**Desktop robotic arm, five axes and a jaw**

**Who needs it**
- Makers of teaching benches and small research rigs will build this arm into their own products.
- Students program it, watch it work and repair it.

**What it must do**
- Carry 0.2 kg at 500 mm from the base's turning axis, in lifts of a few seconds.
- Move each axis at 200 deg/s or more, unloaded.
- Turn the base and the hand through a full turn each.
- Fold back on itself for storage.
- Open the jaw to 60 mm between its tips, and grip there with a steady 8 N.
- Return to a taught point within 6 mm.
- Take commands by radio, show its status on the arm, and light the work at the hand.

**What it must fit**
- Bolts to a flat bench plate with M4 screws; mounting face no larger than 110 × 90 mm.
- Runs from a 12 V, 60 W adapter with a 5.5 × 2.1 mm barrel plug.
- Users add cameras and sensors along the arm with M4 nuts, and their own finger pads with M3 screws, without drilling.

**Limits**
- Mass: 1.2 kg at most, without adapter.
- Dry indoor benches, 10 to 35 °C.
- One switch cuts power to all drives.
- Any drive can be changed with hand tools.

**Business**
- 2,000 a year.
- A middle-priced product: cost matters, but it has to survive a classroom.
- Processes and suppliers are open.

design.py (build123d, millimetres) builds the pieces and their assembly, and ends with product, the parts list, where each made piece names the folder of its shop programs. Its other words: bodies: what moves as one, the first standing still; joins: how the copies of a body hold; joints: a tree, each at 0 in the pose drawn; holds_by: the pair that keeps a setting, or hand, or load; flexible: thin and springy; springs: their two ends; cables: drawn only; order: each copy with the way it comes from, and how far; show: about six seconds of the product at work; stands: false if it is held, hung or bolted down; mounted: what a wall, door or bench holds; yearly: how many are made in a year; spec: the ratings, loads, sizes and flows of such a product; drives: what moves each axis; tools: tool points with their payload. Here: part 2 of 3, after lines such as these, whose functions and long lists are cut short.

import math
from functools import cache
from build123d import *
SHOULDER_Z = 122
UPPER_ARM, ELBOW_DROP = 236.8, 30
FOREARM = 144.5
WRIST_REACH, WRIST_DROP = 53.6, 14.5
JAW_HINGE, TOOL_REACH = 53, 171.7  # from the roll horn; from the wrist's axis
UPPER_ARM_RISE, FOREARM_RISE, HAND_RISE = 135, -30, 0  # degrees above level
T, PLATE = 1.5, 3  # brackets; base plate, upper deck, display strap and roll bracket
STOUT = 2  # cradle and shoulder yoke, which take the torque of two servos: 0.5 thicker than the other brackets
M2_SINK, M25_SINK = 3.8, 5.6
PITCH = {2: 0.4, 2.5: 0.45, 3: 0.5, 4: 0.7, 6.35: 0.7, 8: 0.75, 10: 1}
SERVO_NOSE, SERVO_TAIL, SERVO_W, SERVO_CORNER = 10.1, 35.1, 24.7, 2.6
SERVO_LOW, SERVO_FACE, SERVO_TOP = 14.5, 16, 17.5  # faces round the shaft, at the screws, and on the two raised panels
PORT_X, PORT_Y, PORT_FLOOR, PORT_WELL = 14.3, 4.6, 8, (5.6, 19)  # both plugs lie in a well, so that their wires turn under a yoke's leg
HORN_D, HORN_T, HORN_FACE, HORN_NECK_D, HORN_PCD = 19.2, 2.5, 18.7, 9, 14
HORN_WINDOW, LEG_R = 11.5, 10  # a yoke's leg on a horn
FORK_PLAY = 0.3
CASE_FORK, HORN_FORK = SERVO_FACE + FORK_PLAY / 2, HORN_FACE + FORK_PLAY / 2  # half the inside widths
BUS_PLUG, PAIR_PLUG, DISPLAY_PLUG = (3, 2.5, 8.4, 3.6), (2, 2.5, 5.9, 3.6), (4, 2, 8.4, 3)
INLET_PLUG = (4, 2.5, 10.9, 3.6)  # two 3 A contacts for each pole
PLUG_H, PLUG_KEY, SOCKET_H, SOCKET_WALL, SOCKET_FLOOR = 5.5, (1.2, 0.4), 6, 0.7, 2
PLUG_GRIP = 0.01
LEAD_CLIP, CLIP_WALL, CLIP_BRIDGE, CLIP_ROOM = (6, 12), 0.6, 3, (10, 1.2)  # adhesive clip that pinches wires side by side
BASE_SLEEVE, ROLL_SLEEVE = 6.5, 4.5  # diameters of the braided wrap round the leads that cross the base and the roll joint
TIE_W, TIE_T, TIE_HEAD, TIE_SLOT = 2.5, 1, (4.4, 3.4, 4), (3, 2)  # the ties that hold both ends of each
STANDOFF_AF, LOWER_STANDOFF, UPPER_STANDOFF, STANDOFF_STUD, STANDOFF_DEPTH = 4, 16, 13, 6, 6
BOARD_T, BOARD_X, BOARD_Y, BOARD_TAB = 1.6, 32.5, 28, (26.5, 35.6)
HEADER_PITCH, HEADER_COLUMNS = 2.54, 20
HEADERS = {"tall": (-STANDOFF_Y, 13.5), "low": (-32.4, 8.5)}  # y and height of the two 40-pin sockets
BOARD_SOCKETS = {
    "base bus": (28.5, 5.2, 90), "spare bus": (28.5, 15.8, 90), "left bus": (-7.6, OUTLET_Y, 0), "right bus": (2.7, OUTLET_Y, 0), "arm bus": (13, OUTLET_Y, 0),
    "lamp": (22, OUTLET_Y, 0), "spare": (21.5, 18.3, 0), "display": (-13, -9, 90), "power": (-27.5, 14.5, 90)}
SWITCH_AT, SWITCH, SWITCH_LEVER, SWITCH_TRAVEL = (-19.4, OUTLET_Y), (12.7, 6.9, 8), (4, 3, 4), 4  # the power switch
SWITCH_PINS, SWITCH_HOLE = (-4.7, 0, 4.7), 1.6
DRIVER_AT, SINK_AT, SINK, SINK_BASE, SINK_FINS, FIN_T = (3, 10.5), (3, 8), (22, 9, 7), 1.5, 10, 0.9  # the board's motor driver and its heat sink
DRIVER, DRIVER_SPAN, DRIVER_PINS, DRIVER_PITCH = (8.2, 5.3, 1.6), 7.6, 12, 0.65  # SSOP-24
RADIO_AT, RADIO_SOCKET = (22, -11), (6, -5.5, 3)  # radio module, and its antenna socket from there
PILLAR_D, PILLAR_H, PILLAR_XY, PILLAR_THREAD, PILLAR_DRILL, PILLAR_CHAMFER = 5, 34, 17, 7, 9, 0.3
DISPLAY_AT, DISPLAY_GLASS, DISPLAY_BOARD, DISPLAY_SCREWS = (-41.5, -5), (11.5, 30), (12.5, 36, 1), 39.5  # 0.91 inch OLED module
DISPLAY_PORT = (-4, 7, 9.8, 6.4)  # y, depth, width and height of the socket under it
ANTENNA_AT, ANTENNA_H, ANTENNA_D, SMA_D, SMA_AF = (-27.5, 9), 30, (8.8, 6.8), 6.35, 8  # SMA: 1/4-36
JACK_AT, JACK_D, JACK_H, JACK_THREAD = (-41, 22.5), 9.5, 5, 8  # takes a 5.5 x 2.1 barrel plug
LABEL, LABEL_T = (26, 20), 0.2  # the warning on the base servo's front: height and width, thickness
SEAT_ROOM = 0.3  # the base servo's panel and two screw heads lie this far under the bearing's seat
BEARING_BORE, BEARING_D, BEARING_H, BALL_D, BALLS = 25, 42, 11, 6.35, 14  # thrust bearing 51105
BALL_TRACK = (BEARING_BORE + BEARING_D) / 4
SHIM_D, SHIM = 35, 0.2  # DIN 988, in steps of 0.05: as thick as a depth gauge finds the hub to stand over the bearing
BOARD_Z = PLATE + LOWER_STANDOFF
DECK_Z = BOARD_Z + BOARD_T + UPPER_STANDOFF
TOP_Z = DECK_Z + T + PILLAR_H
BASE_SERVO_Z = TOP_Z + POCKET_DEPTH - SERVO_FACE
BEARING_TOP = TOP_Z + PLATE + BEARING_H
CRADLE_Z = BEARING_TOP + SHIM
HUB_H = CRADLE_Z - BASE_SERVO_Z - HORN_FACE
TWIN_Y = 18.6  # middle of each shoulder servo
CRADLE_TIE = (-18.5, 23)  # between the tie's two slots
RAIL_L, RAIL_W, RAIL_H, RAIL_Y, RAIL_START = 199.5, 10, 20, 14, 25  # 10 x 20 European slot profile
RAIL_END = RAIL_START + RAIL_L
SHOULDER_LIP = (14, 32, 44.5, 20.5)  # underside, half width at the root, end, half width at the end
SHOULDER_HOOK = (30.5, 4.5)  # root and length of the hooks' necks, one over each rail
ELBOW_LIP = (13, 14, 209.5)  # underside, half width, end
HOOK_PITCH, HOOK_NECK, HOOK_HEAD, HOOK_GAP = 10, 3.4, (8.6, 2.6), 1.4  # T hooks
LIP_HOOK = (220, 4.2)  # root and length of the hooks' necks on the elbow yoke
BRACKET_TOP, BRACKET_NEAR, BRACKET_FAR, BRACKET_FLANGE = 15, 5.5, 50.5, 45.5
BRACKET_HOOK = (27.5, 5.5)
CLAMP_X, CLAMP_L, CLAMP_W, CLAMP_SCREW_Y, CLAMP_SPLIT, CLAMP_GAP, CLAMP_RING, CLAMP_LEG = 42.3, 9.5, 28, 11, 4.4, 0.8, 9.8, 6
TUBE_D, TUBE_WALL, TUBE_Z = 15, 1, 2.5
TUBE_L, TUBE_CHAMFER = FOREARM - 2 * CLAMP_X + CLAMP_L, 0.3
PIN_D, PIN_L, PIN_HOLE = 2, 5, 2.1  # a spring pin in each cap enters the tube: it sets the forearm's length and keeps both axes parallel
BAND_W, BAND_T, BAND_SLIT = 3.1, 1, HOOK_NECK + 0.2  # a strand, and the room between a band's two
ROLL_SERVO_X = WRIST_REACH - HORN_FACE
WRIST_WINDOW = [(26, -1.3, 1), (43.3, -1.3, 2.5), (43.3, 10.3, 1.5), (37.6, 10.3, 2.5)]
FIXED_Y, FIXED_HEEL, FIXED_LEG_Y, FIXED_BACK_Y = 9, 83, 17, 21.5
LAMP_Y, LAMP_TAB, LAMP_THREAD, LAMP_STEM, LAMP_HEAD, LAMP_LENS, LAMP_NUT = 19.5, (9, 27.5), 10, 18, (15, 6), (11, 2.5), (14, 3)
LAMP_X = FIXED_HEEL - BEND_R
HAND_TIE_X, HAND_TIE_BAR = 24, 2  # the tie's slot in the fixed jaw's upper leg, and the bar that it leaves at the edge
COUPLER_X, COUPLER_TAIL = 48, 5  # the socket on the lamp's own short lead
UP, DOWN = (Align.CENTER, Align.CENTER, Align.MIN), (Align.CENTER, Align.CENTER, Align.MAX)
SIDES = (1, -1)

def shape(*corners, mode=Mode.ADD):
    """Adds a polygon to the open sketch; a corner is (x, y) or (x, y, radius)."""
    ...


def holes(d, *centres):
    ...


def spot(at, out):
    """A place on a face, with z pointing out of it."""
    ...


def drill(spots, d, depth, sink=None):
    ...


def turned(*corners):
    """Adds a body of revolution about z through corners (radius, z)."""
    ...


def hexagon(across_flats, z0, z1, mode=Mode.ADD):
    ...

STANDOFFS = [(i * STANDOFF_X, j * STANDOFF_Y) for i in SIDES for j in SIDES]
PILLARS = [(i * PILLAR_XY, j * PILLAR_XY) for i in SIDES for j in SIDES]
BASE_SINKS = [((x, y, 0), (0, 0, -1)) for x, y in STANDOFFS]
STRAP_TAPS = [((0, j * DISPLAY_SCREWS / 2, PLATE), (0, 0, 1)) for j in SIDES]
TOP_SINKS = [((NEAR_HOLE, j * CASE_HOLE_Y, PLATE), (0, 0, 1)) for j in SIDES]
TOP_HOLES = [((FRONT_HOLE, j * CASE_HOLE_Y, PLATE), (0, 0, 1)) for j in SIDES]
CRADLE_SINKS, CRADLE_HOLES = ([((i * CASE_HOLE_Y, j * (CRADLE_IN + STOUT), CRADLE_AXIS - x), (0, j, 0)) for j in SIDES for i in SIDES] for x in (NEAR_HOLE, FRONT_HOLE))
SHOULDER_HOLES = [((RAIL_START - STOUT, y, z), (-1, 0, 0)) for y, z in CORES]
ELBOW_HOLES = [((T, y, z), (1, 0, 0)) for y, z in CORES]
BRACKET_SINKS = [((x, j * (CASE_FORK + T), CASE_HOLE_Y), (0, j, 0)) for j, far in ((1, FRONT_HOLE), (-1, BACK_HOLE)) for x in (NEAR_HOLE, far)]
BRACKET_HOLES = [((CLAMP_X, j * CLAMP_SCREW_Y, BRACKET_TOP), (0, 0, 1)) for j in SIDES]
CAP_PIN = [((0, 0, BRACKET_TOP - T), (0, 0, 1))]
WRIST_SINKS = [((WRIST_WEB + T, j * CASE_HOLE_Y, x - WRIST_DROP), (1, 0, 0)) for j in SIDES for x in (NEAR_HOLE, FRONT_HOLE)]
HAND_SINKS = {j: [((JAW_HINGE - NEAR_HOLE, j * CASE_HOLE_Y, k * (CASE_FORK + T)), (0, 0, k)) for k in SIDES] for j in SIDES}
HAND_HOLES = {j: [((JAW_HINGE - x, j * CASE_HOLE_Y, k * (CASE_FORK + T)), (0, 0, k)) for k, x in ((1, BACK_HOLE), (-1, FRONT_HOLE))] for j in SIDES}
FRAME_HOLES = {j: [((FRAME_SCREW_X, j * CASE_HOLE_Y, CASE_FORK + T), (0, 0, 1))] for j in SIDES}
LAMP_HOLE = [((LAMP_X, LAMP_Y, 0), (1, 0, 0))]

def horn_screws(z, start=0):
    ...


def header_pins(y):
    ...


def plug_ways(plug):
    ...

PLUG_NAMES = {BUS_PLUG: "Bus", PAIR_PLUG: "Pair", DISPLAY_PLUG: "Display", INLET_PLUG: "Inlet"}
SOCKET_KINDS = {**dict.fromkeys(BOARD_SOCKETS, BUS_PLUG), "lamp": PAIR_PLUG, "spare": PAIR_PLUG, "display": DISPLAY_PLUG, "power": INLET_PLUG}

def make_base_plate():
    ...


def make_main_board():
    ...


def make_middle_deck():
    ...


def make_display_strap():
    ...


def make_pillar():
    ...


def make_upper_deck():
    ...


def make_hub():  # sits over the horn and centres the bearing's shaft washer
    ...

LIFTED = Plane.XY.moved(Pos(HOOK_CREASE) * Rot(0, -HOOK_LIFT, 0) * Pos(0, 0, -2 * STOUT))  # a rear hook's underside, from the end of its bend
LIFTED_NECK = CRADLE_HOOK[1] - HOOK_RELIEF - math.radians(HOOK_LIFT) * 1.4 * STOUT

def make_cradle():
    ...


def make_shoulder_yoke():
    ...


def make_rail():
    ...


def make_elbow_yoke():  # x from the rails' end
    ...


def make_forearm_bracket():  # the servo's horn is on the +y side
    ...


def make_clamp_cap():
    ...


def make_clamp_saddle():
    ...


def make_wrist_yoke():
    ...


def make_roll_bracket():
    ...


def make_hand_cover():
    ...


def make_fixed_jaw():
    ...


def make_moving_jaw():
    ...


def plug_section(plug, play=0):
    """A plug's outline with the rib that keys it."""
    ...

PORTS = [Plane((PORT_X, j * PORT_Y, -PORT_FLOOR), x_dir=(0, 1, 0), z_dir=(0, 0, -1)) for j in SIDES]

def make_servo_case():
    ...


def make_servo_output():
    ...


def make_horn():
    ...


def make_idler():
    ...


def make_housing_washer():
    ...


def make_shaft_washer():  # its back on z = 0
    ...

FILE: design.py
@cache
def make_ball_cage():
    with BuildPart() as cage:
        Cylinder(BALL_TRACK + 0.58 * BALL_D, 0.35 * BALL_D)
        Cylinder(BALL_TRACK - 0.58 * BALL_D, BEARING_H, mode=Mode.SUBTRACT)
        with PolarLocations(BALL_TRACK, BALLS):
            Sphere(BALL_D / 2)
    return cage.part


@cache
def make_shim():
    with BuildPart() as shim:
        with BuildSketch():
            Circle(SHIM_D / 2)
            holes(BEARING_BORE + 0.06, (0, 0))
        extrude(amount=SHIM)
    return shim.part


@cache
def make_lower_standoff():
    with BuildPart() as standoff:
        hexagon(STANDOFF_AF, 0, LOWER_STANDOFF)
        drill([((0, 0, LOWER_STANDOFF), (0, 0, 1)), ((0, 0, 0), (0, 0, -1))], 2.5, STANDOFF_DEPTH)
    return standoff.part


@cache
def make_upper_standoff():
    with BuildPart() as standoff:
        hexagon(STANDOFF_AF, 0, UPPER_STANDOFF)
        Cylinder(1.25, STANDOFF_STUD, align=DOWN)
        drill([((0, 0, UPPER_STANDOFF), (0, 0, 1))], 2.5, STANDOFF_DEPTH)
    return standoff.part


def screw(d, length, head, key, top, depth):
    """head: its corners (radius, z) from the shank round to the top face; key: the socket across flats."""
    tip = 0.12 * d
    with BuildPart() as body:
        turned((0, -length), (d / 2 - tip, -length), (d / 2, tip - length), *head, (0, top))
        hexagon(key, top - depth, top, Mode.SUBTRACT)
    return body.part


@cache
def make_cap_screw(d, length):  # ISO 4762
    head, key = {2: (3.8, 1.5), 3: (5.5, 2.5)}[d]
    return screw(d, length, [(d / 2, 0), (head / 2, 0), (head / 2, 0.9 * d), (head / 2 - 0.085 * d, d)], key, d, 0.55 * d)


@cache
def make_button_screw(length, d=2.5):  # ISO 7380
    head, high, key = 4.7, 1.4, 1.5
    return screw(d, length, [(d / 2, 0), (head / 2, 0), (head / 2, 0.62 * high, 0.6 * high), (0.215 * head, high)], key, high, 0.6 * high)


@cache
def make_sunk_screw(d, length):
    head, key = {2: (M2_SINK, 1.3), 2.5: (M25_SINK, 1.5)}[d]
    return screw(d, length, [(d / 2, (d - head) / 2), (head / 2, 0)], key, 0, 0.42 * d)


@cache
def make_thin_screw(d, length):
    head, high, key = {2: (4, 0.9, 1.3), 3: (6, 1.3, 2), 4: (10, 1.5, 2.5)}[d]
    return screw(d, length, [(d / 2, 0), (head / 2, 0), (head / 2, 0.8 * high), (head / 2 - 0.2 * high, high)], key, high, 0.5 * d)


@cache
def make_panel_nut(d, across_flats, high):
    with BuildPart() as nut:
        r, c, corner = d / 2, 0.2 * PITCH[d], 0.58 * across_flats
        turned((r + c, 0), (corner, 0), (corner, high - 0.052 * across_flats), (0.49 * across_flats, high), (r + c, high), (r, high - c), (r, c))
        hexagon(across_flats, 0, high, Mode.INTERSECT)
    return nut.part


# ---------------------------------------------------------------- bought: tube, bands, electrics
@cache
def make_tube():
    with BuildPart() as tube:
        Cylinder(TUBE_D / 2, TUBE_L, align=UP)
        Cylinder(TUBE_D / 2 - TUBE_WALL, TUBE_L, align=UP, mode=Mode.SUBTRACT)
        chamfer(tube.edges().filter_by(GeomType.CIRCLE), TUBE_CHAMFER)
        drill([((TUBE_D / 2, 0, z), (1, 0, 0)) for z in (CLAMP_L / 2, TUBE_L - CLAMP_L / 2)], PIN_HOLE, 2 * TUBE_WALL)
    return tube.part


@cache
def make_spring_pin():  # ISO 8752, as it sits in its hole
    r = PIN_D / 2 + 0.02
    with BuildPart() as pin:
        turned((0.6, 0), (r - 0.15, 0), (r, -0.4), (r, 0.4 - PIN_L), (r - 0.15, -PIN_L), (0.6, -PIN_L))
        Box(PIN_D, 0.2, PIN_L, align=(Align.MIN, Align.CENTER, Align.MAX), mode=Mode.SUBTRACT)
    return pin.part


def on_lip(x, z):
    """A point of the upper arm, in the forearm's x and z."""
    p = (FORE.inverse() * UPPER * Pos(x, 0, z)).position
    return p.X, p.Z


def band_line():
    """The middle of a band's strand, from under the forearm's hook, over the servo, to under the elbow yoke's hook."""
    head, lip_head, lip = sum(BRACKET_HOOK), LIP_HOOK[0] - LIP_HOOK[1], ELBOW_LIP[0]
    return [(head - 1.6, BRACKET_TOP - T - 0.6), (head - 3.4, BRACKET_TOP + 1.5, 3), (BRACKET_NEAR + 2, BRACKET_TOP + 0.7, 8),
            (-SERVO_NOSE + 2.2, SERVO_W / 2 + 0.7, 3), (-SERVO_NOSE - 0.7, SERVO_W / 2 - 2.4, 3), (-SERVO_NOSE - 0.7, 2 - SERVO_W / 2, 8),
            (*on_lip(RAIL_END + 0.9, lip + T + 0.8), 3), (*on_lip(lip_head + 2.6, lip + T + 0.8), 1.5), on_lip(lip_head + 1.6, lip - 0.6)]


@cache
def make_elbow_band():
    line = band_line()
    with BuildPart() as band:
        with BuildSketch(Plane.XZ) as strand:
            with BuildLine() as middle:
                FilletPolyline(*[c[:2] for c in line], radius=[c[2] for c in line[1:-1]])
                offset(amount=BAND_T / 2)
            make_face()
        extrude(amount=BAND_SLIT / 2 + BAND_W, both=True)
        with BuildSketch(Plane.XZ):
            add(strand.sketch.moved(Plane.XZ.location.inverse()))
            holes(BAND_T + 0.1, line[0], line[-1])  # the loop's two ends pass under the hooks' necks
        extrude(amount=BAND_SLIT / 2, both=True, mode=Mode.SUBTRACT)
    return band.part


def shoulder_band_ends():
    """In the turret's frame: the middles of a hook's neck in the cradle's rear tab and of one in the yoke's lip."""
    lip = TURRET.inverse() * UPPER * Pos(SHOULDER_HOOK[0] + SHOULDER_HOOK[1] / 2, 0, SHOULDER_LIP[0] + STOUT / 2)
    return Vector(0, 0, CRADLE_Z) + LIFTED.from_local_coords((LIFTED_NECK - BAND_T, 0, STOUT / 2)), lip.position


@cache
def make_shoulder_band():  # x from the cradle's hook to the lip's
    foot, head = shoulder_band_ends()
    length, low, high, straight = (head - foot).length, HOOK_PITCH / 2, RAIL_Y, 4
    with BuildPart() as band:
        with BuildSketch():
            for half, under, over, mode in ((BAND_SLIT / 2 + BAND_W, 2.2, 3.8, Mode.ADD), (BAND_SLIT / 2, 2.2 - BAND_T, 3.8 - BAND_T, Mode.SUBTRACT)):
                middle = [(-under, low), (straight, low), (length - straight, high), (length + over, high)]
                shape(*[(x, y - half) for x, y in middle], *[(x, y + half) for x, y in reversed(middle)], mode=mode)
        extrude(amount=BAND_T / 2, both=True)
    return band.part


@cache
def make_lead_clip():  # the wires pass along x, and are slid in from the side
    room, high = CLIP_ROOM
    with BuildPart() as clip:
        Box(*LEAD_CLIP, CLIP_WALL, align=UP)
        with BuildSketch(Plane.YZ):
            roof, edge = CLIP_WALL + high, LEAD_CLIP[1] / 2
            shape((-edge, CLIP_WALL), (-room / 2, CLIP_WALL), (-room / 2, roof), (room / 2, roof), (room / 2, roof - 0.7), (edge, roof), (edge, roof + 0.8, 0.4), (-edge, roof + 0.8, 0.8))
        extrude(amount=CLIP_BRIDGE / 2, both=True)
    return clip.part


@cache
def make_cable_tie(d, reach, width, corner):
    """Drawn tight round a sleeve of diameter d along x, and round what it is tied to, which ends at z = -reach; its tail is cut off."""
    r = d / 2
    with BuildPart() as tie:
        with BuildSketch(Plane.YZ):
            for t, mode in ((TIE_T, Mode.ADD), (0, Mode.SUBTRACT)):
                Circle(r + t, mode=mode)
                shape((-r - t, 0), (-width / 2 - t, -reach - t, corner + t), (width / 2 + t, -reach - t, corner + t), (r + t, 0), mode=mode)
        extrude(amount=TIE_W / 2, both=True)
        with Locations((0, 0, r + TIE_T / 2)):
            Box(*TIE_HEAD, align=UP)
    return tie.part


@cache
def make_plug(plug):
    with BuildPart() as body:
        extrude(plug_section(plug), amount=PLUG_H)
        chamfer(body.edges().group_by(Axis.Z)[0], 0.15)
        with Locations(*[(x, 0, PLUG_H) for x in plug_ways(plug)]):
            Box(0.7 * plug[1], 0.7 * plug[1], 2, align=DOWN, mode=Mode.SUBTRACT)
    return body.part


def shroud(plug, floor, under=SOCKET_FLOOR):
    """Adds a socket's housing round a plug that stands on the plane floor."""
    with Locations(floor.offset(-under)):
        Box(plug[2] + 2 * SOCKET_WALL, plug[3] + 2 * SOCKET_WALL, under + SOCKET_H - SOCKET_FLOOR, align=UP)
    extrude(floor * plug_section(plug, -PLUG_GRIP), amount=SOCKET_H, mode=Mode.SUBTRACT)


def socket_floor(plug):
    """Where a plug stands in its socket on the board: upright, but level in the inlet."""
    if plug == INLET_PLUG:
        return Plane((0, SOCKET_FLOOR / 2, plug[3] / 2 + SOCKET_WALL), x_dir=(-1, 0, 0), z_dir=(0, 1, 0))
    return Plane.XY.offset(SOCKET_FLOOR)


@cache
def make_socket(plug):
    with BuildPart() as body:
        shroud(plug, socket_floor(plug))
        with Locations(*[(x, 0) for x in plug_ways(plug)]):
            Cylinder(0.35, BOARD_T + 1.2, align=DOWN)
    return body.part


@cache
def make_lamp_socket():
    with BuildPart() as body:
        shroud(PAIR_PLUG, Plane.XY, COUPLER_TAIL)
    return body.part


@cache
def make_switch_body():
    (length, width, high), (long, wide, _) = SWITCH, SWITCH_LEVER
    with BuildPart() as body:
        Box(length - 0.4, width - 0.4, high, align=UP)
        with Locations((0, 0, high)):
            Box(length, width, high - 0.8, align=DOWN)  # the steel frame
            Box(long + SWITCH_TRAVEL, wide + 0.2, 1, align=DOWN, mode=Mode.SUBTRACT)
        with Locations(*[(x, 0) for x in SWITCH_PINS]):
            Box(1.2, 0.4, BOARD_T + 1.2, align=DOWN)
    return body.part


@cache
def make_switch_lever():  # switched on
    with BuildPart() as lever:
        with Locations((-SWITCH_TRAVEL / 2, 0, SWITCH[2] - 0.95)):
            Box(*SWITCH_LEVER[:2], SWITCH_LEVER[2] + 0.95, align=UP)
    return lever.part


@cache
def make_header(height):  # 2 x 20, 2.54 pitch; hangs under z = 0
    with BuildPart() as header:
        Box(HEADER_COLUMNS * HEADER_PITCH, 2 * HEADER_PITCH, height, align=DOWN)
        with Locations(*header_pins(0)):
            Box(0.6, 0.6, BOARD_T + 0.8, align=UP)
        with Locations((0, 0, -height)), Locations(*header_pins(0)):
            Box(1, 1, 6, align=UP, mode=Mode.SUBTRACT)
    return header.part


@cache
def make_motor_driver():
    with BuildPart() as chip:
        Box(*DRIVER, align=UP)
        with GridLocations(DRIVER_PITCH, 0, DRIVER_PINS, 1):
            Box(0.25, DRIVER_SPAN, 0.2, align=UP)
    return chip.part


@cache
def make_heat_sink():
    with BuildPart() as sink:
        Box(SINK[0], SINK[1], SINK_BASE, align=UP)
        with GridLocations((SINK[0] - FIN_T) / (SINK_FINS - 1), 0, SINK_FINS, 1):
            Box(FIN_T, *SINK[1:], align=UP)
    return sink.part


DISPLAY_SOCKET = Plane((DISPLAY_PORT[1] / 2 - SOCKET_H + SOCKET_FLOOR, DISPLAY_PORT[0], -DISPLAY_BOARD[2] - 4.1), x_dir=(0, 1, 0), z_dir=(1, 0, 0))


@cache
def make_display():  # z = 0 against the deck's underside
    with BuildPart() as display:
        Box(*DISPLAY_BOARD, align=DOWN)
        Box(*DISPLAY_GLASS, T, align=UP)
    return display.part


@cache
def make_display_port():
    with BuildPart() as port:
        with Locations((0, DISPLAY_PORT[0], -DISPLAY_BOARD[2])):
            Box(*DISPLAY_PORT[1:], align=DOWN)
        extrude(DISPLAY_SOCKET * plug_section(DISPLAY_PLUG, -PLUG_GRIP), amount=DISPLAY_PORT[1], mode=Mode.SUBTRACT)
    return port.part


@cache
def make_power_socket():  # z = 0 on the deck
    r = JACK_THREAD / 2
    with BuildPart() as jack:
        turned((0, -7), (r, -7), (r, 0), (JACK_D / 2, 0), (JACK_D / 2, JACK_H - 0.3), (JACK_D / 2 - 0.3, JACK_H), (2.8, JACK_H), (2.8, -4.5), (1, -4.5), (1, JACK_H - 1, 0.9), (0, JACK_H - 1))
        with Locations((0, 2, -7), (0, -2, -7)):  # solder tags
            Box(1.8, 0.4, 2.5, align=DOWN)
    return jack.part


@cache
def make_antenna_socket():  # z = 0 against the deck's underside
    with BuildPart() as sma:
        Cylinder(SMA_D / 2, 9, align=UP)
        hexagon(SMA_AF, -2, 0)
        Cylinder(1.5, 4, align=DOWN)
    return sma.part


@cache
def make_antenna():  # z = 0 on the deck
    foot, top = ANTENNA_D[0] / 2, ANTENNA_D[1] / 2
    with BuildPart() as antenna:
        turned((SMA_D / 2, 2.5), (foot, 2.5, 0.4), (top, ANTENNA_H, 1.8), (0, ANTENNA_H), (0, 9), (SMA_D / 2, 9))
    return antenna.part


@cache
def make_warning_label():  # z = 0 on the face that it sticks to
    with BuildPart() as label:
        with BuildSketch():
            RectangleRounded(*LABEL, 1)
        extrude(amount=LABEL_T)
    return label.part


@cache
def make_lamp():  # z = 0 under the head
    r, (head_d, head_h) = LAMP_THREAD / 2, LAMP_HEAD
    with BuildPart() as lamp:
        turned((0, -LAMP_STEM), (r - 0.6, -LAMP_STEM), (r, 0.6 - LAMP_STEM), (r, 0), (head_d / 2, 0), (head_d / 2, head_h, 0.8),
               (LAMP_LENS[0] / 2, head_h), (LAMP_LENS[0] / 2, head_h - 1), (0, head_h - 1))
    return lamp.part


@cache
def make_lamp_lens():
    r, rise, seat = LAMP_LENS[0] / 2, LAMP_LENS[1], LAMP_HEAD[1]
    with BuildPart() as lens:
        with BuildSketch(Plane.XZ):
            with BuildLine():
                Polyline((0, seat + rise), (0, seat - 1), (r, seat - 1), (r, seat))
                TangentArc((0, seat + rise), (r, seat), tangent=(1, 0))
            make_face()
        revolve(axis=Axis.Z)
    return lens.part


# ---------------------------------------------------------------- the links' frames; the arm reaches toward -y
BASE = TURRET = Rot(0, 0, -90)
UPPER = TURRET * Pos(0, 0, SHOULDER_Z) * Rot(0, -UPPER_ARM_RISE, 0)
FORE = UPPER * Pos(UPPER_ARM, 0, -ELBOW_DROP) * Rot(0, UPPER_ARM_RISE - FOREARM_RISE, 0)
WRIST = FORE * Pos(FOREARM, 0, 0) * Rot(0, FOREARM_RISE - HAND_RISE, 0)
HAND = WRIST * Pos(WRIST_REACH, 0, -WRIST_DROP)
JAW = HAND * Pos(JAW_HINGE, 0, 0)
FRAMES = {"base": BASE, "turret": TURRET, "upper arm": UPPER, "forearm": FORE, "wrist": WRIST, "hand": HAND, "jaw": JAW,
          "switch": BASE * Pos(*SWITCH_AT, BOARD_Z + BOARD_T)}
WRIST_END = Pos(FOREARM, 0, 0) * Rot(0, 0, 180)  # the forearm's second half is the first, end for end


def frame(at, x, z):
    return Plane(at, x_dir=x, z_dir=z).location


# Each servo: its kind, the link and place of its case, the link and place of its output.
SEATED = Pos(0, 0, FORK_PLAY / 2)  # in a fork, toward the horn
SERVOS = {
    "base": ("Metal servo", "base", Pos(0, 0, BASE_SERVO_Z), "turret", Pos(0, 0, BASE_SERVO_Z) * Rot(0, 0, 45)),
    "right": ("Metal servo", "turret", frame((0, -TWIN_Y, SHOULDER_Z), (0, 0, -1), (0, -1, 0)), "upper arm", frame((0, -TWIN_Y, 0), (1, 0, 0), (0, -1, 0))),
    "left": ("Metal servo", "turret", frame((0, TWIN_Y, SHOULDER_Z), (0, 0, -1), (0, 1, 0)), "upper arm", frame((0, TWIN_Y, 0), (1, 0, 0), (0, 1, 0))),
    "elbow": ("Metal servo", "forearm", frame((0, 0, 0), (1, 0, 0), (0, 1, 0)) * SEATED, "upper arm", frame((UPPER_ARM, 0, -ELBOW_DROP), (1, 0, 0), (0, 1, 0)) * SEATED),
    "wrist": ("Metal servo", "forearm", WRIST_END * frame((0, 0, 0), (1, 0, 0), (0, 1, 0)) * SEATED, "wrist", frame((0, 0, 0), (1, 0, 1), (0, -1, 0)) * SEATED),
    "roll": ("Roll servo", "wrist", frame((ROLL_SERVO_X, 0, -WRIST_DROP), (0, 0, 1), (1, 0, 0)), "hand", frame((-HORN_FACE, 0, 0), (0, 1, 1), (1, 0, 0))),
    "jaw": ("Jaw servo", "hand", frame((JAW_HINGE, 0, 0), (-1, 0, 0), (0, 0, -1)) * SEATED, "jaw", frame((0, 0, 0), (1, 1, 0), (0, 0, -1)) * SEATED),
}
FLIP = Rot(180, 0, 0)

# ---------------------------------------------------------------- copies, in the order of assembly
PLACES, BODIES, JOINS, UNITS, SOCKETS = {}, {link: [] for link in FRAMES}, [], {}, {}


def point(link, *at):
    return [round(v, 3) for v in (FRAMES[link] * Pos(*at)).position]


def way(link, *along):
    return [round(v, 5) for v in ((FRAMES[link] * Pos(*along)).position - FRAMES[link].position).normalized()]


def copy(piece, link, place=Location()):
    """Enters one more copy of a piece on a link, and gives its name."""
    PLACES.setdefault(piece, []).append(FRAMES[link] * place)
    BODIES[link].append(name := f"{piece}-{len(PLACES[piece])}")
    return name


def put(names, link, along, travel=40):
    return {"put": [names] if isinstance(names, str) else names, "from": way(link, *along), "travel": travel}


def axis_of(place, z=1):
    return tuple((place * Pos(0, 0, z)).position - place.position)


def fit(piece, link, place=Location(), along=(0, 0, 1), travel=40):
    return put(copy(piece, link, place), link, along, travel)


def screws(piece, link, spots, place=Location(), travel=25):
    """One step for each way that these screws come from."""
    ways = {}
    for s in spots:
        ways.setdefault(tuple(round(v, 3) for v in axis_of(place * spot(*s))), []).append(copy(piece, link, place * spot(*s)))
    return [put(names, link, along, travel) for along, names in ways.items()]


def group(name, steps, link, along, travel=60):
    return [{"group": name, "steps": steps}, put("@" + name, link, along, travel)]


def plug_in(piece, link, place, host):
    JOINS.append([name := copy(piece, link, place), host, "press"])  # plugged in by hand, and comes out again
    return put(name, link, axis_of(place), 10)


def servo_plug(name, k):
    _, link, seat, _, _ = SERVOS[name]
    return plug_in("Bus plug", link, seat * PORTS[k].location, UNITS[name][0])


def servo(name, along, ports=(), idler=None, travel=60):
    """A servo with its horn, its idler disc and the leads whose other end is still free, made up on the bench and then put in."""
    kind, link, seat, driven, out = SERVOS[name]
    UNITS[name] = case, output, horn = copy(kind + " case", link, seat), copy(kind + " output", driven, out), copy("Horn", driven, out)
    steps = [{"put": [case, output]}, put(horn, driven, axis_of(out), 10), *[servo_plug(name, k) for k in ports]]
    if name == "base":
        steps += centre_screw(name)
    if idler:
        place = seat * FLIP if idler == link else out * FLIP * Pos(0, 0, FORK_PLAY)
        steps.append(fit("Idler disc", idler, place, axis_of(place), 10))
    return group(name + " servo", steps, link, along, travel)


def centre_screw(name):
    _, _, _, driven, out = SERVOS[name]
    return screws("Cap screw M3x6", driven, [((0, 0, HORN_FACE), (0, 0, 1))], out)

def yoke_screws(name, *legs, length=5):
    """The centre screw, and four screws through each leg, whose outside lies at this height on the servo's shaft."""
    _, _, _, driven, out = SERVOS[name]
    return centre_screw(name) + screws(f"Cap screw M3x{length}", driven, [s for z in legs for s in horn_screws(z)], out)


def board_socket(name):
    x, y, turn = BOARD_SOCKETS[name]
    return Pos(x, y, BOARD_Z + BOARD_T) * Rot(0, 0, turn)


def board_seat(name):
    return board_socket(name) * socket_floor(SOCKET_KINDS[name]).location


def board_plug(name):
    return plug_in(f"{PLUG_NAMES[SOCKET_KINDS[name]]} plug", "base", board_seat(name), SOCKETS[name])


def populate():
    """The main board with its heat sink, switch and sockets, and the two leads whose sockets the middle deck will cover."""
    steps = [{"put": [board := copy("Main board", "base", Pos(0, 0, BOARD_Z))]}]
    for kind, (y, _) in HEADERS.items():
        steps.append(fit(f"{kind.title()} header", "base", Pos(0, y, BOARD_Z), (0, 0, -1), 10))
        JOINS.append([steps[-1]["put"][0], board, "solder"])
    steps += [fit(piece, "base", Pos(*at, BOARD_Z + BOARD_T + z), travel=10) for piece, at, z in (("Motor driver", DRIVER_AT, 0), ("Heat sink", SINK_AT, DRIVER[2]))]
    steps.append(put([copy("Switch body", "base", Pos(*SWITCH_AT, BOARD_Z + BOARD_T)), copy("Switch lever", "switch")], "base", (0, 0, 1), 10))
    JOINS.extend([["Motor driver-1", board, "solder"], ["Heat sink-1", "Motor driver-1", "glue"], ["Switch body-1", board, "solder"]])
    for name, plug in SOCKET_KINDS.items():
        SOCKETS[name] = copy(f"{PLUG_NAMES[plug]} socket", "base", board_socket(name))
        steps.append(put(SOCKETS[name], "base", (0, 0, 1), 10))
        JOINS.append([SOCKETS[name], board, "solder"])
    return [*steps, board_plug("base bus"), board_plug("display")]


def on_top(centres, z, k=1):
    return [((x, y, z), (0, 0, k)) for x, y in centres]


def lead_clip(x):
    JOINS.append([clip := copy("Lead clip", "upper arm", frame((x, RAIL_W / 2 - RAIL_Y, 0), (1, 0, 0), (0, 1, 0))), "Rail-1", "glue"])
    return put(clip, "upper arm", (0, 1, 0), 8)


def tie(piece):
    link, at, along, out, *_ = TIES[piece]
    return {"put": [copy(piece, link, frame(at, along, out))], "in_place": "tied"}


def shoulder_band(j):
    foot, head = shoulder_band_ends()
    return copy("Shoulder band", "turret", frame(foot, head - foot, (head - foot).cross(Vector(0, j, 0))))


def tube_clamp(name, end):
    seat = end * Pos(CLAMP_X, 0, 0)
    saddle, cap, pin = fit("Clamp saddle", "forearm", seat, (0, 0, -1), 20), copy("Clamp cap", "forearm", seat), copy("Spring pin", "forearm", seat * spot(*CAP_PIN[0]))
    JOINS.append([pin, cap, "press"])
    return [saddle, *group(name, [{"put": [cap]}, put(pin, "forearm", (0, 0, 1), 10)], "forearm", (0, 0, 1), 20),
            fit("Forearm bracket", "forearm", end, travel=20), *screws("Cap screw M3x20", "forearm", BRACKET_HOLES, end)]


CLIP_X, PILLAR_TIE_Z, WRIST_TIE_X = (62, 160), 52, 31
BAR = T + 0.2, 0.1  # a tie's width and corner round the edge of a sheet
TIES = {  # link, the sleeve's middle, its way, the way from what it is tied to, and the tie's sizes
    "Cable tie": ("base", (-PILLAR_XY, PILLAR_XY + (PILLAR_D + BASE_SLEEVE) / 2, PILLAR_TIE_Z), (0, 0, 1), (0, 1, 0), BASE_SLEEVE, BASE_SLEEVE / 2 + PILLAR_D, PILLAR_D, 2.2),
    "Turret tie": ("turret", (*CRADLE_TIE, CRADLE_Z + STOUT + BASE_SLEEVE / 2), (1, 0, 0), (0, 0, 1), BASE_SLEEVE, BASE_SLEEVE / 2 + STOUT, BASE_SLEEVE, 0.1),
    "Wrist tie": ("wrist", (WRIST_TIE_X, HORN_FORK + T / 2, -LEG_R - ROLL_SLEEVE / 2), (1, 0, 0), (0, 0, -1), ROLL_SLEEVE, ROLL_SLEEVE / 2 + LEG_R + WRIST_WINDOW[0][1], *BAR),
    "Hand tie": ("hand", (HAND_TIE_X, FIXED_LEG_Y + ROLL_SLEEVE / 2, CASE_FORK + T / 2), (1, 0, 0), (0, 1, 0), ROLL_SLEEVE, ROLL_SLEEVE / 2 + HAND_TIE_BAR, *BAR)}
BOTH_LEGS = HORN_FACE + T, -HORN_FACE - FORK_PLAY - T
COUPLER = frame((COUPLER_X, SERVO_W / 2 + PAIR_PLUG[3] / 2 + SOCKET_WALL, 0), (0, 0, 1), (-1, 0, 0))
DISPLAY = Pos(*DISPLAY_AT, DECK_Z)
LAMP = spot(*LAMP_HOLE[0])
# Screws in metal go in with medium threadlocker; those in the horns, the idler discs and the roll bracket are tightened to 0.4 N m only.
ORDER = [
    {"put": [copy("Base plate", "base")]},
    put([copy("Lower standoff", "base", Pos(x, y, PLATE)) for x, y in STANDOFFS], "base", (0, 0, 1)),
    *screws("Sunk screw M2.5x8", "base", BASE_SINKS),
    *group("board", populate(), "base", (0, 0, 1)),
    put([copy("Upper standoff", "base", Pos(x, y, BOARD_Z + BOARD_T)) for x, y in STANDOFFS], "base", (0, 0, 1)),
    *group("middle deck", [
        {"put": [copy("Middle deck", "base", Pos(0, 0, DECK_Z))]},
        fit("Power socket", "base", Pos(*JACK_AT, DECK_Z + T)),
        fit("Power socket nut", "base", Pos(*JACK_AT, DECK_Z) * FLIP, (0, 0, -1)),
        fit("Antenna socket", "base", Pos(*ANTENNA_AT, DECK_Z), (0, 0, -1)),
        fit("Antenna nut", "base", Pos(*ANTENNA_AT, DECK_Z + T)),
        put([copy("Display", "base", DISPLAY), copy("Display port", "base", DISPLAY)], "base", (0, 0, -1)),
        fit("Display strap", "base", DISPLAY * Pos(0, 0, -PLATE), (0, 0, -1)),
        *screws("Thin screw M2x8", "base", STRAP_TAPS, DISPLAY * Pos(0, 0, T - PLATE)),
        put([copy("Pillar", "base", Pos(x, y, DECK_Z + T)) for x, y in PILLARS], "base", (0, 0, 1)),
        *screws("Cap screw M3x6", "base", on_top(PILLARS, DECK_Z, -1)),
    ], "base", (0, 0, 1)),
    *screws("Button screw M2.5x6", "base", on_top(STANDOFFS, DECK_Z + T)),
    {"put": plug_in("Display plug", "base", DISPLAY * DISPLAY_SOCKET.location, "Display port-1")["put"],  # this and the next from under the deck's overhang
     "path": [point("base", *move) for move in ((4.2, 0, 0), (0, -10, 0), (-13, 0, 0))]},
    board_plug("power"),
    *group("upper deck", [  # the base lead, slid into the middle deck's slot, is long enough to plug in with this held 40 over its place
        {"put": [copy("Upper deck", "base", Pos(0, 0, TOP_Z))]},
        *servo("base", (0, 0, -1), ports=(1,), idler="base"),  # its idler disc carries nothing, and the middle deck keeps it on
        *screws("Sunk screw M2x6", "base", TOP_SINKS, Pos(0, 0, TOP_Z - SEAT_ROOM)),
        *screws("Cap screw M2x6", "base", TOP_HOLES, Pos(0, 0, TOP_Z)),
    ], "base", (0, 0, 1), 40),
    *screws("Cap screw M3x8", "base", on_top(PILLARS, TOP_Z + PLATE)),
    fit("Warning label", "base", frame((SERVO_TAIL, 0, BASE_SERVO_Z), (0, 0, 1), (1, 0, 0)), (1, 0, 0)),
    put([copy("Housing washer", "base", Pos(0, 0, TOP_Z + PLATE)), copy("Shaft washer", "turret", Pos(0, 0, BEARING_TOP) * FLIP),
         copy("Ball cage", "turret", Pos(0, 0, BEARING_TOP - BEARING_H / 2))], "base", (0, 0, 1)),  # the cage runs at half the turret's speed
    fit("Hub", "turret", Pos(0, 0, CRADLE_Z - HUB_H)),
    fit("Shim", "turret", Pos(0, 0, BEARING_TOP)),
    fit("Cradle", "turret", Pos(0, 0, CRADLE_Z)),
    *screws("Thin screw M3x15", "turret", horn_screws(CRADLE_Z + STOUT, 45)),
    *servo("left", (0, 0, 1), ports=(0,)),
    *servo("right", (0, 0, 1), ports=(0,)),
    *screws("Sunk screw M2x6", "turret", CRADLE_SINKS, Pos(0, 0, CRADLE_Z)),
    *screws("Cap screw M2x6", "turret", CRADLE_HOLES, Pos(0, 0, CRADLE_Z)),
    *group("upper arm", [
        {"put": [copy("Shoulder yoke", "upper arm")]},
        put([copy("Rail", "upper arm", Rot(turn, 0, 0) * Pos(RAIL_START, -RAIL_Y, 0)) for turn in (0, 180)], "upper arm", (1, 0, 0)),
        *screws("Thin screw M4x10", "upper arm", SHOULDER_HOLES),
        fit("Elbow yoke", "upper arm", Pos(RAIL_END, 0, 0), (1, 0, 0)),
        *screws("Thin screw M4x10", "upper arm", ELBOW_HOLES, Pos(RAIL_END, 0, 0)),
        *[lead_clip(x) for x in CLIP_X],
    ], "upper arm", (1, 0, 0)),
    *yoke_screws("right", HORN_FORK + STOUT),
    *yoke_screws("left", HORN_FORK + STOUT),
    *group("forearm", [
        {"put": [copy("Tube", "forearm", frame((CLAMP_X - CLAMP_L / 2, 0, TUBE_Z), (0, 0, 1), (1, 0, 0)))]},
        *tube_clamp("elbow cap", Location()),
        *tube_clamp("wrist cap", WRIST_END),  # now, while both its ends are open, the wrist's and the lamp's lead go through the tube, plugs and all
        *servo("elbow", (0, 0, -1), ports=(0,), idler="upper arm"),
        *screws("Sunk screw M2x6", "forearm", BRACKET_SINKS),
        *servo("wrist", (0, 0, -1), idler="wrist"),
        *screws("Sunk screw M2x6", "forearm", BRACKET_SINKS, WRIST_END),
        servo_plug("elbow", 1),
        servo_plug("wrist", 1),
    ], "upper arm", (0, 0, -1)),
    *yoke_screws("elbow", *BOTH_LEGS),
    *group("wrist", [
        {"put": [copy("Wrist yoke", "wrist")]},
        *servo("roll", (0, 0, -1), ports=(0, 1)),
        *screws("Sunk screw M2x6", "wrist", WRIST_SINKS),
    ], "wrist", (1, 0, 0)),
    *yoke_screws("wrist", *BOTH_LEGS),
    servo_plug("wrist", 0),
    fit("Roll bracket", "hand", along=(1, 0, 0)),
    *yoke_screws("roll", HORN_FACE + PLATE, length=6),
    *group("hand", [
        {"put": [copy("Fixed jaw", "hand")]},
        put([copy("Lamp", "hand", LAMP), copy("Lamp lens", "hand", LAMP)], "hand", (1, 0, 0), 60),
        fit("Lamp nut", "hand", frame((LAMP_X - T, LAMP_Y, 0), (0, 0, 1), (-1, 0, 0)), (-1, 0, 0), 25),
        *servo("jaw", (0, -1, 0), idler="jaw"),
        fit("Hand cover", "hand", along=(0, -1, 0)),
        *screws("Sunk screw M2x6", "hand", HAND_SINKS[1] + HAND_SINKS[-1]),
        *screws("Cap screw M2x6", "hand", HAND_HOLES[1] + HAND_HOLES[-1]),
        fit("Lamp socket", "hand", COUPLER, (0, 1, 0), 15),
    ], "hand", (1, 0, 0)),
    *screws("Cap screw M3x5", "hand", FRAME_HOLES[1] + FRAME_HOLES[-1]),
    fit("Moving jaw", "jaw", along=(0, -1, 0)),
    *yoke_screws("jaw", *BOTH_LEGS),
    servo_plug("jaw", 0),
    plug_in("Pair plug", "hand", COUPLER, "Lamp socket-1"),
    *[board_plug(name) for name in ("left bus", "right bus", "arm bus", "lamp")],
    fit("Antenna", "base", Pos(*ANTENNA_AT, DECK_Z + T), travel=8),
    *[tie(piece) for piece in TIES],  # the sleeves are split, and are wrapped round the finished leads first
    # The bands are stretched over their hooks
    *[{"put": [copy("Elbow band", "forearm", Pos(0, j * HOOK_PITCH / 2, 0))], "in_place": "wound"} for j in SIDES],
    *[{"put": [shoulder_band(j)], "in_place": "wound"} for j in SIDES],
]

# ---------------------------------------------------------------- leads
WIRE_D, COAX_D, SIGNAL_D = 1.3, 1.1, 0.9  # supply, bus and lamp 22 AWG; the antenna's pigtail; display 28 AWG
LAY, WIRE_SEAT = 1.4, PLUG_H - 2  # pitch of wires that lie together; where a wire ends in its plug
X, Y, Z = Vector(LAY, 0, 0), Vector(0, LAY, 0), Vector(0, 0, LAY)
TURN_OUT, UNDER_DECK = PLUG_H + 4.1, DECK_Z - 1.3  # where wires turn, over a plug's floor and under the middle deck
FOLD, HUG = 8.2, 0.75  # from one run of a slack fold to the next; from a face to the wires that lie on it
BUS, LIGHT = -1, 1.5  # where the middles of bus and lamp lead lie in their ribbon of five wires


def legs(corners):
    return [(b - a).normalized() for a, b in zip(corners, corners[1:])]


def lead(d, count, *route, finish="black rubber"):
    """Wires side by side, pin to like pin, along corners (link, place, step from one wire to the next, radius if wider than the least)."""
    cables, middles = [], [(FRAMES[c[0]] * Pos(c[1])).position for c in route]
    for k in range(count):
        corners = [(FRAMES[c[0]] * Pos(Vector(c[1]) + Vector(c[2]) * (k - (count - 1) / 2))).position for c in route]
        ways = legs(corners)
        through = [(route[0][0], corners[0], ways[0])]
        for c, at, middle, into, out in zip(route[1:], corners[1:], middles[1:], ways, ways[1:]):
            slope = math.tan(math.radians(into.get_angle(out)) / 2)
            leg = max([3.1 * d * slope, *[radius * slope + (at - middle).dot(into - out) / 2 for radius in c[3:]]])
            through += [(c[0], at - into * leg, into), (c[0], at + out * leg, out)]
        through.append((route[-1][0], corners[-1], ways[-1]))
        kept = [p for p, before in zip(through, [None, *through]) if not before or (p[1] - before[1]).dot(p[2]) > 0.3]
        cables.append({"d": d, "finish": finish, "through": [[link, [round(v, 2) for v in at], [round(v, 3) for v in along]] for link, at, along in kept]})
    return cables


def leaving(link, place, plug, out=TURN_OUT):
    """The first two corners of a lead that starts in a plug."""
    step = (place * Pos(plug[1], 0, 0)).position - place.position
    return [(link, (place * Pos(0, 0, z)).position, step) for z in (WIRE_SEAT, out)]


def port(name, k, out=TURN_OUT):
    return leaving(SERVOS[name][1], SERVOS[name][2] * PORTS[k].location, BUS_PLUG, out)


def outlet(name, out=TURN_OUT):
    return leaving("base", board_seat(name), SOCKET_KINDS[name], out)


def lane(n, route, way=1):
    """A ribbon's route for the lead that lies n wires off its middle; way -1 if that lead lies the other way up."""
    return [(link, Vector(at) + Vector(step) * n, Vector(step) * way, *radius) for link, at, step, *radius in route]


def in_sleeve(loop, off, step):
    """A sleeve's bends, for the lead that enters it so far off its middle and with this step from wire to wire."""
    home, route = FRAMES[loop[0][0]].inverse(), []
    ways = legs([(home * FRAMES[link] * Pos(at)).position for link, at, *_ in loop])
    for (link, at, _, radius), into, out in zip(loop[1:], ways, ways[1:]):
        mitre = (into + out).normalized()
        shift, wide = [v - into * v.dot(mitre) / into.dot(mitre) for v in (off, step)]
        route.append((link, Vector(at) + shift, wide, radius - off.dot((out - into * into.dot(out)).normalized())))
        off, step = [v - mitre * 2 * v.dot(mitre) for v in (off, step)]
    return route


def tie_end(piece, way):
    """Where a sleeve ends, at the far (1) or the near (-1) edge of its tie."""
    link, at, along, *_ = TIES[piece]
    return link, Vector(at) + Vector(along) * way * TIE_W / 2, Y


BEHIND, INSIDE, BESIDE = -SERVO_W / 2 - HUG, RAIL_W / 2 - RAIL_Y + CLIP_WALL + CLIP_ROOM[1] / 2, SERVO_W / 2 + HUG  # on the shoulder servos, the right rail, a servo's side
OVER_FACE, OVER_PANEL = PORT_FLOOR + TURN_OUT - FORK_PLAY / 2, SERVO_TOP + HUG - FORK_PLAY / 2  # wires on the back of the elbow's or the wrist's servo
GAP = (SERVO_TAIL + CLAMP_X - CLAMP_L / 2) / 2  # between a servo and its tube clamp
RADIO = tuple(Vector(*RADIO_AT, BOARD_Z + BOARD_T) + Vector(RADIO_SOCKET))
# The two joints of a whole turn are crossed in sleeves, each a free loop between two ties that springs back by itself
# From the cradle to a pillar, 160 long for half a turn each way round the bearing, and higher than the antenna
(_, PILLAR_END, _), (_, CRADLE_END, _) = tie_end("Cable tie", -1), tie_end("Turret tie", 1)
BASE_LOOP = [tie_end("Turret tie", 1), ("turret", (-60, CRADLE_END.Y, CRADLE_END.Z), Y, 20), ("base", (-60, 66, 83), Y, 20), ("base", (PILLAR_END.X, 66, 78), Y, 20),
             ("base", (PILLAR_END.X, PILLAR_END.Y, 75), Y, 20), tie_end("Cable tie", -1)]
# From the wrist yoke to the fixed jaw, 135 long for half a turn each way round the hand, and too thick for the gap between them
(_, YOKE_END, _), (_, HAND_END, _) = tie_end("Wrist tie", -1), tie_end("Hand tie", 1)
ROLL_LOOP = [tie_end("Wrist tie", -1), ("wrist", (55, YOKE_END.Y, YOKE_END.Z), Y, 14), ("wrist", (31, 66, -9), Y, 14), ("hand", (24, 66, 12), Y, 14),
             ("hand", (0, HAND_END.Y, HAND_END.Z), Y, 14), tie_end("Hand tie", 1)]
# A fold of slack behind the shoulder servos, through the yoke's window, along the right rail, and a fold for the elbow
UP_THE_ARM = [
    ("turret", (BEHIND, 27.6, 114.5), Y + Z), ("turret", (BEHIND, 13.8, 114.5), Z - Y), ("turret", (BEHIND, 13.8, 100.7), Z - Y), ("turret", (BEHIND, 0, 100.7), Y + Z),
    ("upper arm", (19, 0, 0), Y, 6), ("upper arm", (32, 0, 0), Y, 8), ("upper arm", (52, INSIDE, 0), Z, 8), ("upper arm", (168, INSIDE, 0), Z, 8),
    ("upper arm", (186, -5, FOLD), Y, 8), ("upper arm", (217, -5, FOLD), Y), ("upper arm", (217, -5, 0), Y), ("upper arm", (184, -5, 0), Y), ("upper arm", (184, -5, -FOLD), Y)]


def to_jack(j, out, finish):
    """One pole's two wires, from the inlet in a hanging bow to the barrel socket's tag on side j."""
    plug, turn = lane(-j, outlet("power", out))
    x, y, low = JACK_AT[0], JACK_AT[1] + 2 * j, BOARD_Z - 8 - j
    return lead(WIRE_D, 2, plug, turn, ("base", (turn[1].X, turn[1].Y, low), -X - Y), ("base", (x, y, low), -X), ("base", (x, y, DECK_Z - 7), -X), finish=finish)


def to_turret(name, layer, rise, x):
    """From its outlet, up the pillar and round the base's loop as this layer from below, to a corner on the cradle's floor at x."""
    off, loop = Z * (layer - 1.3), in_sleeve(BASE_LOOP, Z * (layer - 1.3), -Y)[::-1]
    plug, (_, top, step) = outlet(name, rise)
    return [plug, ("base", top, step + Z), ("base", (loop[0][1].X, loop[0][1].Y, PILLAR_END.Z - 6), X + Z * 0.8), *loop,
            ("turret", (x, CRADLE_END.Y, CRADLE_END.Z + off.Z), -Y if layer > 1 else -X - Y)]


def to_shoulder(name, layer, rise, z, i):
    """On into the gap between both servos, and up to the rear (-1) or the front (1) plug."""
    return [*to_turret(name + " bus", layer, rise, BEHIND - LAY), ("turret", (BEHIND - LAY, 13, CRADLE_END.Z + 2 * layer - 1), -X), ("turret", (BEHIND - LAY, 0, z), -Z * i),
            ("turret", (i * PORT_Y, 0, z), (X - Z) * i), *port(name, 0, TWIN_Y - PORT_FLOOR)[::-1]]


def into_tube(y, step):
    """Up between the elbow's servo and its clamp."""
    return [("forearm", (GAP, y, -19), step), ("forearm", (GAP, y, TUBE_Z), step)]


# Rails: 12 V 5 A from the adapter, by the barrel socket, two wires and contacts a pole, a 6.3 A fuse, two transistors that the power
# switch works and that block a reversed adapter, and the shunt; a suppressor clamps what the servos feed back. From it, 5 V 3 A for the
# host sockets, and 3.3 V 0.8 A for radio module, sensors, bus buffers and display. Each servo holds its own driver and encoder, and
# takes 12 V, ground and data by three wires (0.9 A rated, 2.7 A stalled). The base servo and each shoulder servo have an outlet and a
# lead of their own; elbow, wrist, roll and jaw share the arm's (2.2 A with the payload at full reach; their torque limits keep it under
# 3 A, and the sum of all under 4.6 A). Contacts and wires bear 3 A, and each outlet has a resetting 3 A fuse. The lamp (12 V, 0.13 A) hangs
# on a fused, switched output, the display on I2C. There are no brakes. The power switch, open from the left, cuts all
# drives, and so does the stop button in the adapter's lead, which isn't drawn. Folds of slack are drawn as they are laid
CABLES = [
    *to_jack(-1, 13.5, "black plastic"),
    *to_jack(1, TURN_OUT, "red plastic"),
    *lead(SIGNAL_D, 4, leaving("base", DISPLAY * DISPLAY_SOCKET.location, DISPLAY_PLUG)[0], ("base", (-31.5, -9, 28.5), (-1.2, 1.6, 0)), ("base", (-31.5, 1, 29.5), (-1, 1, 0)),
          ("base", (-22, 1, 31), (1, 1, 0)), ("base", (-22, -9, UNDER_DECK), (1.2, 1.6, 0)), *outlet("display")[::-1]),
    *lead(COAX_D, 1, ("base", (*ANTENNA_AT, DECK_Z - 4), Y), ("base", (*ANTENNA_AT, RADIO[2] + 2.5), Y), ("base", (-24, -0.5, RADIO[2] + 2.5), Y, 5),
          ("base", (0, -2, RADIO[2] + 3), Y, 10), ("base", (20, -13, RADIO[2] + 2), Y, 10), ("base", RADIO, Y), finish="grey plastic"),
    # base, in a service loop under the middle deck with half a twist, which keeps pin to like pin, and shoulders
    *lead(WIRE_D, 3, *outlet("base bus"), ("base", (18, 10, UNDER_DECK), Y, 10), ("base", (-7, 10, UNDER_DECK), Y - X), ("base", (-7, -PORT_Y, UNDER_DECK - 2.3), Z * 1.8 - (X + Y) / 2),
          *port("base", 1, BASE_SERVO_Z - PORT_FLOOR - UNDER_DECK)[::-1]),
    *lead(WIRE_D, 3, *to_shoulder("left", 1, 10, 94.5, -1)),
    *lead(WIRE_D, 3, *to_shoulder("right", 0, 14.5, 89.5, 1)),
    # arm
    *lead(WIRE_D, 3, *to_turret("arm bus", 2, 17.5, BEHIND), *lane(BUS, UP_THE_ARM, -1), ("upper arm", (217, -6.4, -FOLD), -Y), ("upper arm", (217, -7, -16.5), X),
          ("forearm", (PORT_X - 1, -OVER_FACE, -17), -X * 1.8), *port("elbow", 0)[::-1]),
    *lead(WIRE_D, 3, *port("elbow", 1), ("forearm", (20, -OVER_PANEL - 0.3, -3.5), -X * 0.85 - Z * 0.5), ("forearm", (26.5, -OVER_PANEL, -19), -X),
          ("forearm", (26.5, -1.5, -19), Y - X), *into_tube(-1.5, Y), ("forearm", (FOREARM - GAP, -1.5, 5), -Z), ("forearm", (FOREARM - GAP, OVER_PANEL, PORT_Y), -Z),
          *port("wrist", 1, TURN_OUT + 0.7)[::-1]),
    *lead(WIRE_D, 3, *port("wrist", 0), ("forearm", (FOREARM - PORT_X, OVER_FACE, -15.4), -X * 1.8), ("forearm", (FOREARM - PORT_X, -10, -15.4), -X - Y),
          ("forearm", (FOREARM + 10.5, -8, -14.6), -Y), ("wrist", (16, -PORT_Y, -8.5), -Y * 1.5), *port("roll", 0)[::-1]),
    *lead(WIRE_D, 3, *port("roll", 1), ("wrist", (17.3, 5.6, YOKE_END.Z), -Y - Z), ("wrist", (17.3, YOKE_END.Y - 0.5, YOKE_END.Z), -Z), *in_sleeve(ROLL_LOOP, Y * -0.35, -Z),
          ("hand", (31, HAND_END.Y - 0.5, HAND_END.Z), X - Z), ("hand", (32, 18, 26), X), *port("jaw", 0, 15)[::-1]),
    # lamp
    *lead(WIRE_D, 2, *to_turret("lamp", 3, 21, BEHIND - LAY), ("turret", (BEHIND - LAY, 29.5, 104), -Y), *lane(LIGHT, UP_THE_ARM, -1),
          ("upper arm", (213, -2.9, -FOLD), -Y), ("forearm", (22, 2.2, -17), -Y), *into_tube(2.2, -Y), ("forearm", (FOREARM - GAP, 3, TUBE_Z), -Y), ("forearm", (FOREARM - GAP, 3, -BESIDE - HUG), -Y),
          *[("forearm", (FOREARM - x, y, -BESIDE), step) for x, y, step in ((27.3, 3, -X - Y), (27.3, -12, -X - Y), (17.6, -12, X - Y), (17.6, BESIDE, X - Y), (-8, BESIDE, -Y))],
          ("wrist", (15, YOKE_END.Y + 1, YOKE_END.Z - 1), Z), *in_sleeve(ROLL_LOOP, Y * 0.65, Z),
          ("hand", (31, HAND_END.Y + 0.9, HAND_END.Z), X + Z), ("hand", (33, 17, 0), X + Z), leaving("hand", COUPLER, PAIR_PLUG)[0]),
    *lead(WIRE_D, 2, *[("hand", (COUPLER_X + x, COUPLER.position.Y, 0), Z) for x in (COUPLER_TAIL, COUPLER_TAIL + 2.5)], *[("hand", (LAMP_X - LAMP_STEM - x, LAMP_Y, 0), Z) for x in (2.5, 0)]),
    # the sleeves
    *lead(BASE_SLEEVE, 1, *BASE_LOOP, finish="black plastic"),
    *lead(ROLL_SLEEVE, 1, *ROLL_LOOP, finish="black plastic"),
]

if __name__ == "__main__":
    assembly = Compound(children=[
        *[place * make_base_plate() for place in PLACES["Base plate"]],  # Base plate
        *[place * make_main_board() for place in PLACES["Main board"]],  # Main board
        *[place * make_middle_deck() for place in PLACES["Middle deck"]],  # Middle deck
        *[place * make_display_strap() for place in PLACES["Display strap"]],  # Display strap
        *[place * make_pillar() for place in PLACES["Pillar"]],  # Pillar
        *[place * make_upper_deck() for place in PLACES["Upper deck"]],  # Upper deck
        *[place * make_hub() for place in PLACES["Hub"]],  # Hub
        *[place * make_cradle() for place in PLACES["Cradle"]],  # Cradle
        *[place * make_shoulder_yoke() for place in PLACES["Shoulder yoke"]],  # Shoulder yoke
        *[place * make_rail() for place in PLACES["Rail"]],  # Rail
        *[place * make_elbow_yoke() for place in PLACES["Elbow yoke"]],  # Elbow yoke
        *[place * make_forearm_bracket() for place in PLACES["Forearm bracket"]],  # Forearm bracket
        *[place * make_clamp_cap() for place in PLACES["Clamp cap"]],  # Clamp cap
        *[place * make_clamp_saddle() for place in PLACES["Clamp saddle"]],  # Clamp saddle
        *[place * make_wrist_yoke() for place in PLACES["Wrist yoke"]],  # Wrist yoke
        *[place * make_roll_bracket() for place in PLACES["Roll bracket"]],  # Roll bracket
        *[place * make_hand_cover() for place in PLACES["Hand cover"]],  # Hand cover
        *[place * make_fixed_jaw() for place in PLACES["Fixed jaw"]],  # Fixed jaw
        *[place * make_moving_jaw() for place in PLACES["Moving jaw"]],  # Moving jaw
        *[place * make_servo_case() for place in PLACES["Metal servo case"]],  # Metal servo case
        *[place * make_servo_output() for place in PLACES["Metal servo output"]],  # Metal servo output
        *[place * make_servo_case() for place in PLACES["Roll servo case"]],  # Roll servo case
        *[place * make_servo_output() for place in PLACES["Roll servo output"]],  # Roll servo output
        *[place * make_servo_case() for place in PLACES["Jaw servo case"]],  # Jaw servo case
        *[place * make_servo_output() for place in PLACES["Jaw servo output"]],  # Jaw servo output
        *[place * make_horn() for place in PLACES["Horn"]],  # Horn
        *[place * make_idler() for place in PLACES["Idler disc"]],  # Idler disc
        *[place * make_housing_washer() for place in PLACES["Housing washer"]],  # Housing washer
        *[place * make_ball_cage() for place in PLACES["Ball cage"]],  # Ball cage
        *[place * make_shaft_washer() for place in PLACES["Shaft washer"]],  # Shaft washer
        *[place * make_shim() for place in PLACES["Shim"]],  # Shim
        *[place * make_lower_standoff() for place in PLACES["Lower standoff"]],  # Lower standoff
        *[place * make_upper_standoff() for place in PLACES["Upper standoff"]],  # Upper standoff
        *[place * make_tube() for place in PLACES["Tube"]],  # Tube
        *[place * make_spring_pin() for place in PLACES["Spring pin"]],  # Spring pin
        *[place * make_elbow_band() for place in PLACES["Elbow band"]],  # Elbow band
        *[place * make_shoulder_band() for place in PLACES["Shoulder band"]],  # Shoulder band
        *[place * make_lead_clip() for place in PLACES["Lead clip"]],  # Lead clip
        *[place * make_cable_tie(*TIES["Cable tie"][4:]) for place in PLACES["Cable tie"]],  # Cable tie
        *[place * make_cable_tie(*TIES["Turret tie"][4:]) for place in PLACES["Turret tie"]],  # Turret tie
        *[place * make_cable_tie(*TIES["Wrist tie"][4:]) for place in PLACES["Wrist tie"]],  # Wrist tie
        *[place * make_cable_tie(*TIES["Hand tie"][4:]) for place in PLACES["Hand tie"]],  # Hand tie
        *[place * make_switch_body() for place in PLACES["Switch body"]],  # Switch body
        *[place * make_switch_lever() for place in PLACES["Switch lever"]],  # Switch lever
        *[place * make_header(HEADERS["tall"][1]) for place in PLACES["Tall header"]],  # Tall header
        *[place * make_header(HEADERS["low"][1]) for place in PLACES["Low header"]],  # Low header
        *[place * make_motor_driver() for place in PLACES["Motor driver"]],  # Motor driver
        *[place * make_heat_sink() for place in PLACES["Heat sink"]],  # Heat sink
        *[place * make_socket(BUS_PLUG) for place in PLACES["Bus socket"]],  # Bus socket
        *[place * make_socket(PAIR_PLUG) for place in PLACES["Pair socket"]],  # Pair socket
        *[place * make_socket(DISPLAY_PLUG) for place in PLACES["Display socket"]],  # Display socket
        *[place * make_socket(INLET_PLUG) for place in PLACES["Inlet socket"]],  # Inlet socket
        *[place * make_lamp_socket() for place in PLACES["Lamp socket"]],  # Lamp socket
        *[place * make_plug(BUS_PLUG) for place in PLACES["Bus plug"]],  # Bus plug
        *[place * make_plug(PAIR_PLUG) for place in PLACES["Pair plug"]],  # Pair plug
        *[place * make_plug(DISPLAY_PLUG) for place in PLACES["Display plug"]],  # Display plug
        *[place * make_plug(INLET_PLUG) for place in PLACES["Inlet plug"]],  # Inlet plug
        *[place * make_display() for place in PLACES["Display"]],  # Display
        *[place * make_display_port() for place in PLACES["Display port"]],  # Display port
        *[place * make_power_socket() for place in PLACES["Power socket"]],  # Power socket

        *[place * make_panel_nut(JACK_THREAD, 10, 2) for place in PLACES["Power socket nut"]],  # Power socket nut
        *[place * make_antenna_socket() for place in PLACES["Antenna socket"]],  # Antenna socket
        *[place * make_panel_nut(SMA_D, SMA_AF, 2.5) for place in PLACES["Antenna nut"]],  # Antenna nut
        *[place * make_antenna() for place in PLACES["Antenna"]],  # Antenna
        *[place * make_warning_label() for place in PLACES["Warning label"]],  # Warning label
        *[place * make_lamp() for place in PLACES["Lamp"]],  # Lamp
        *[place * make_lamp_lens() for place in PLACES["Lamp lens"]],  # Lamp lens
        *[place * make_panel_nut(LAMP_THREAD, *LAMP_NUT) for place in PLACES["Lamp nut"]],  # Lamp nut
        *[place * make_cap_screw(2, 6) for place in PLACES["Cap screw M2x6"]],  # Cap screw M2x6
        *[place * make_cap_screw(3, 5) for place in PLACES["Cap screw M3x5"]],  # Cap screw M3x5
        *[place * make_cap_screw(3, 6) for place in PLACES["Cap screw M3x6"]],  # Cap screw M3x6
        *[place * make_cap_screw(3, 8) for place in PLACES["Cap screw M3x8"]],  # Cap screw M3x8
        *[place * make_cap_screw(3, 20) for place in PLACES["Cap screw M3x20"]],  # Cap screw M3x20
        *[place * make_button_screw(6) for place in PLACES["Button screw M2.5x6"]],  # Button screw M2.5x6
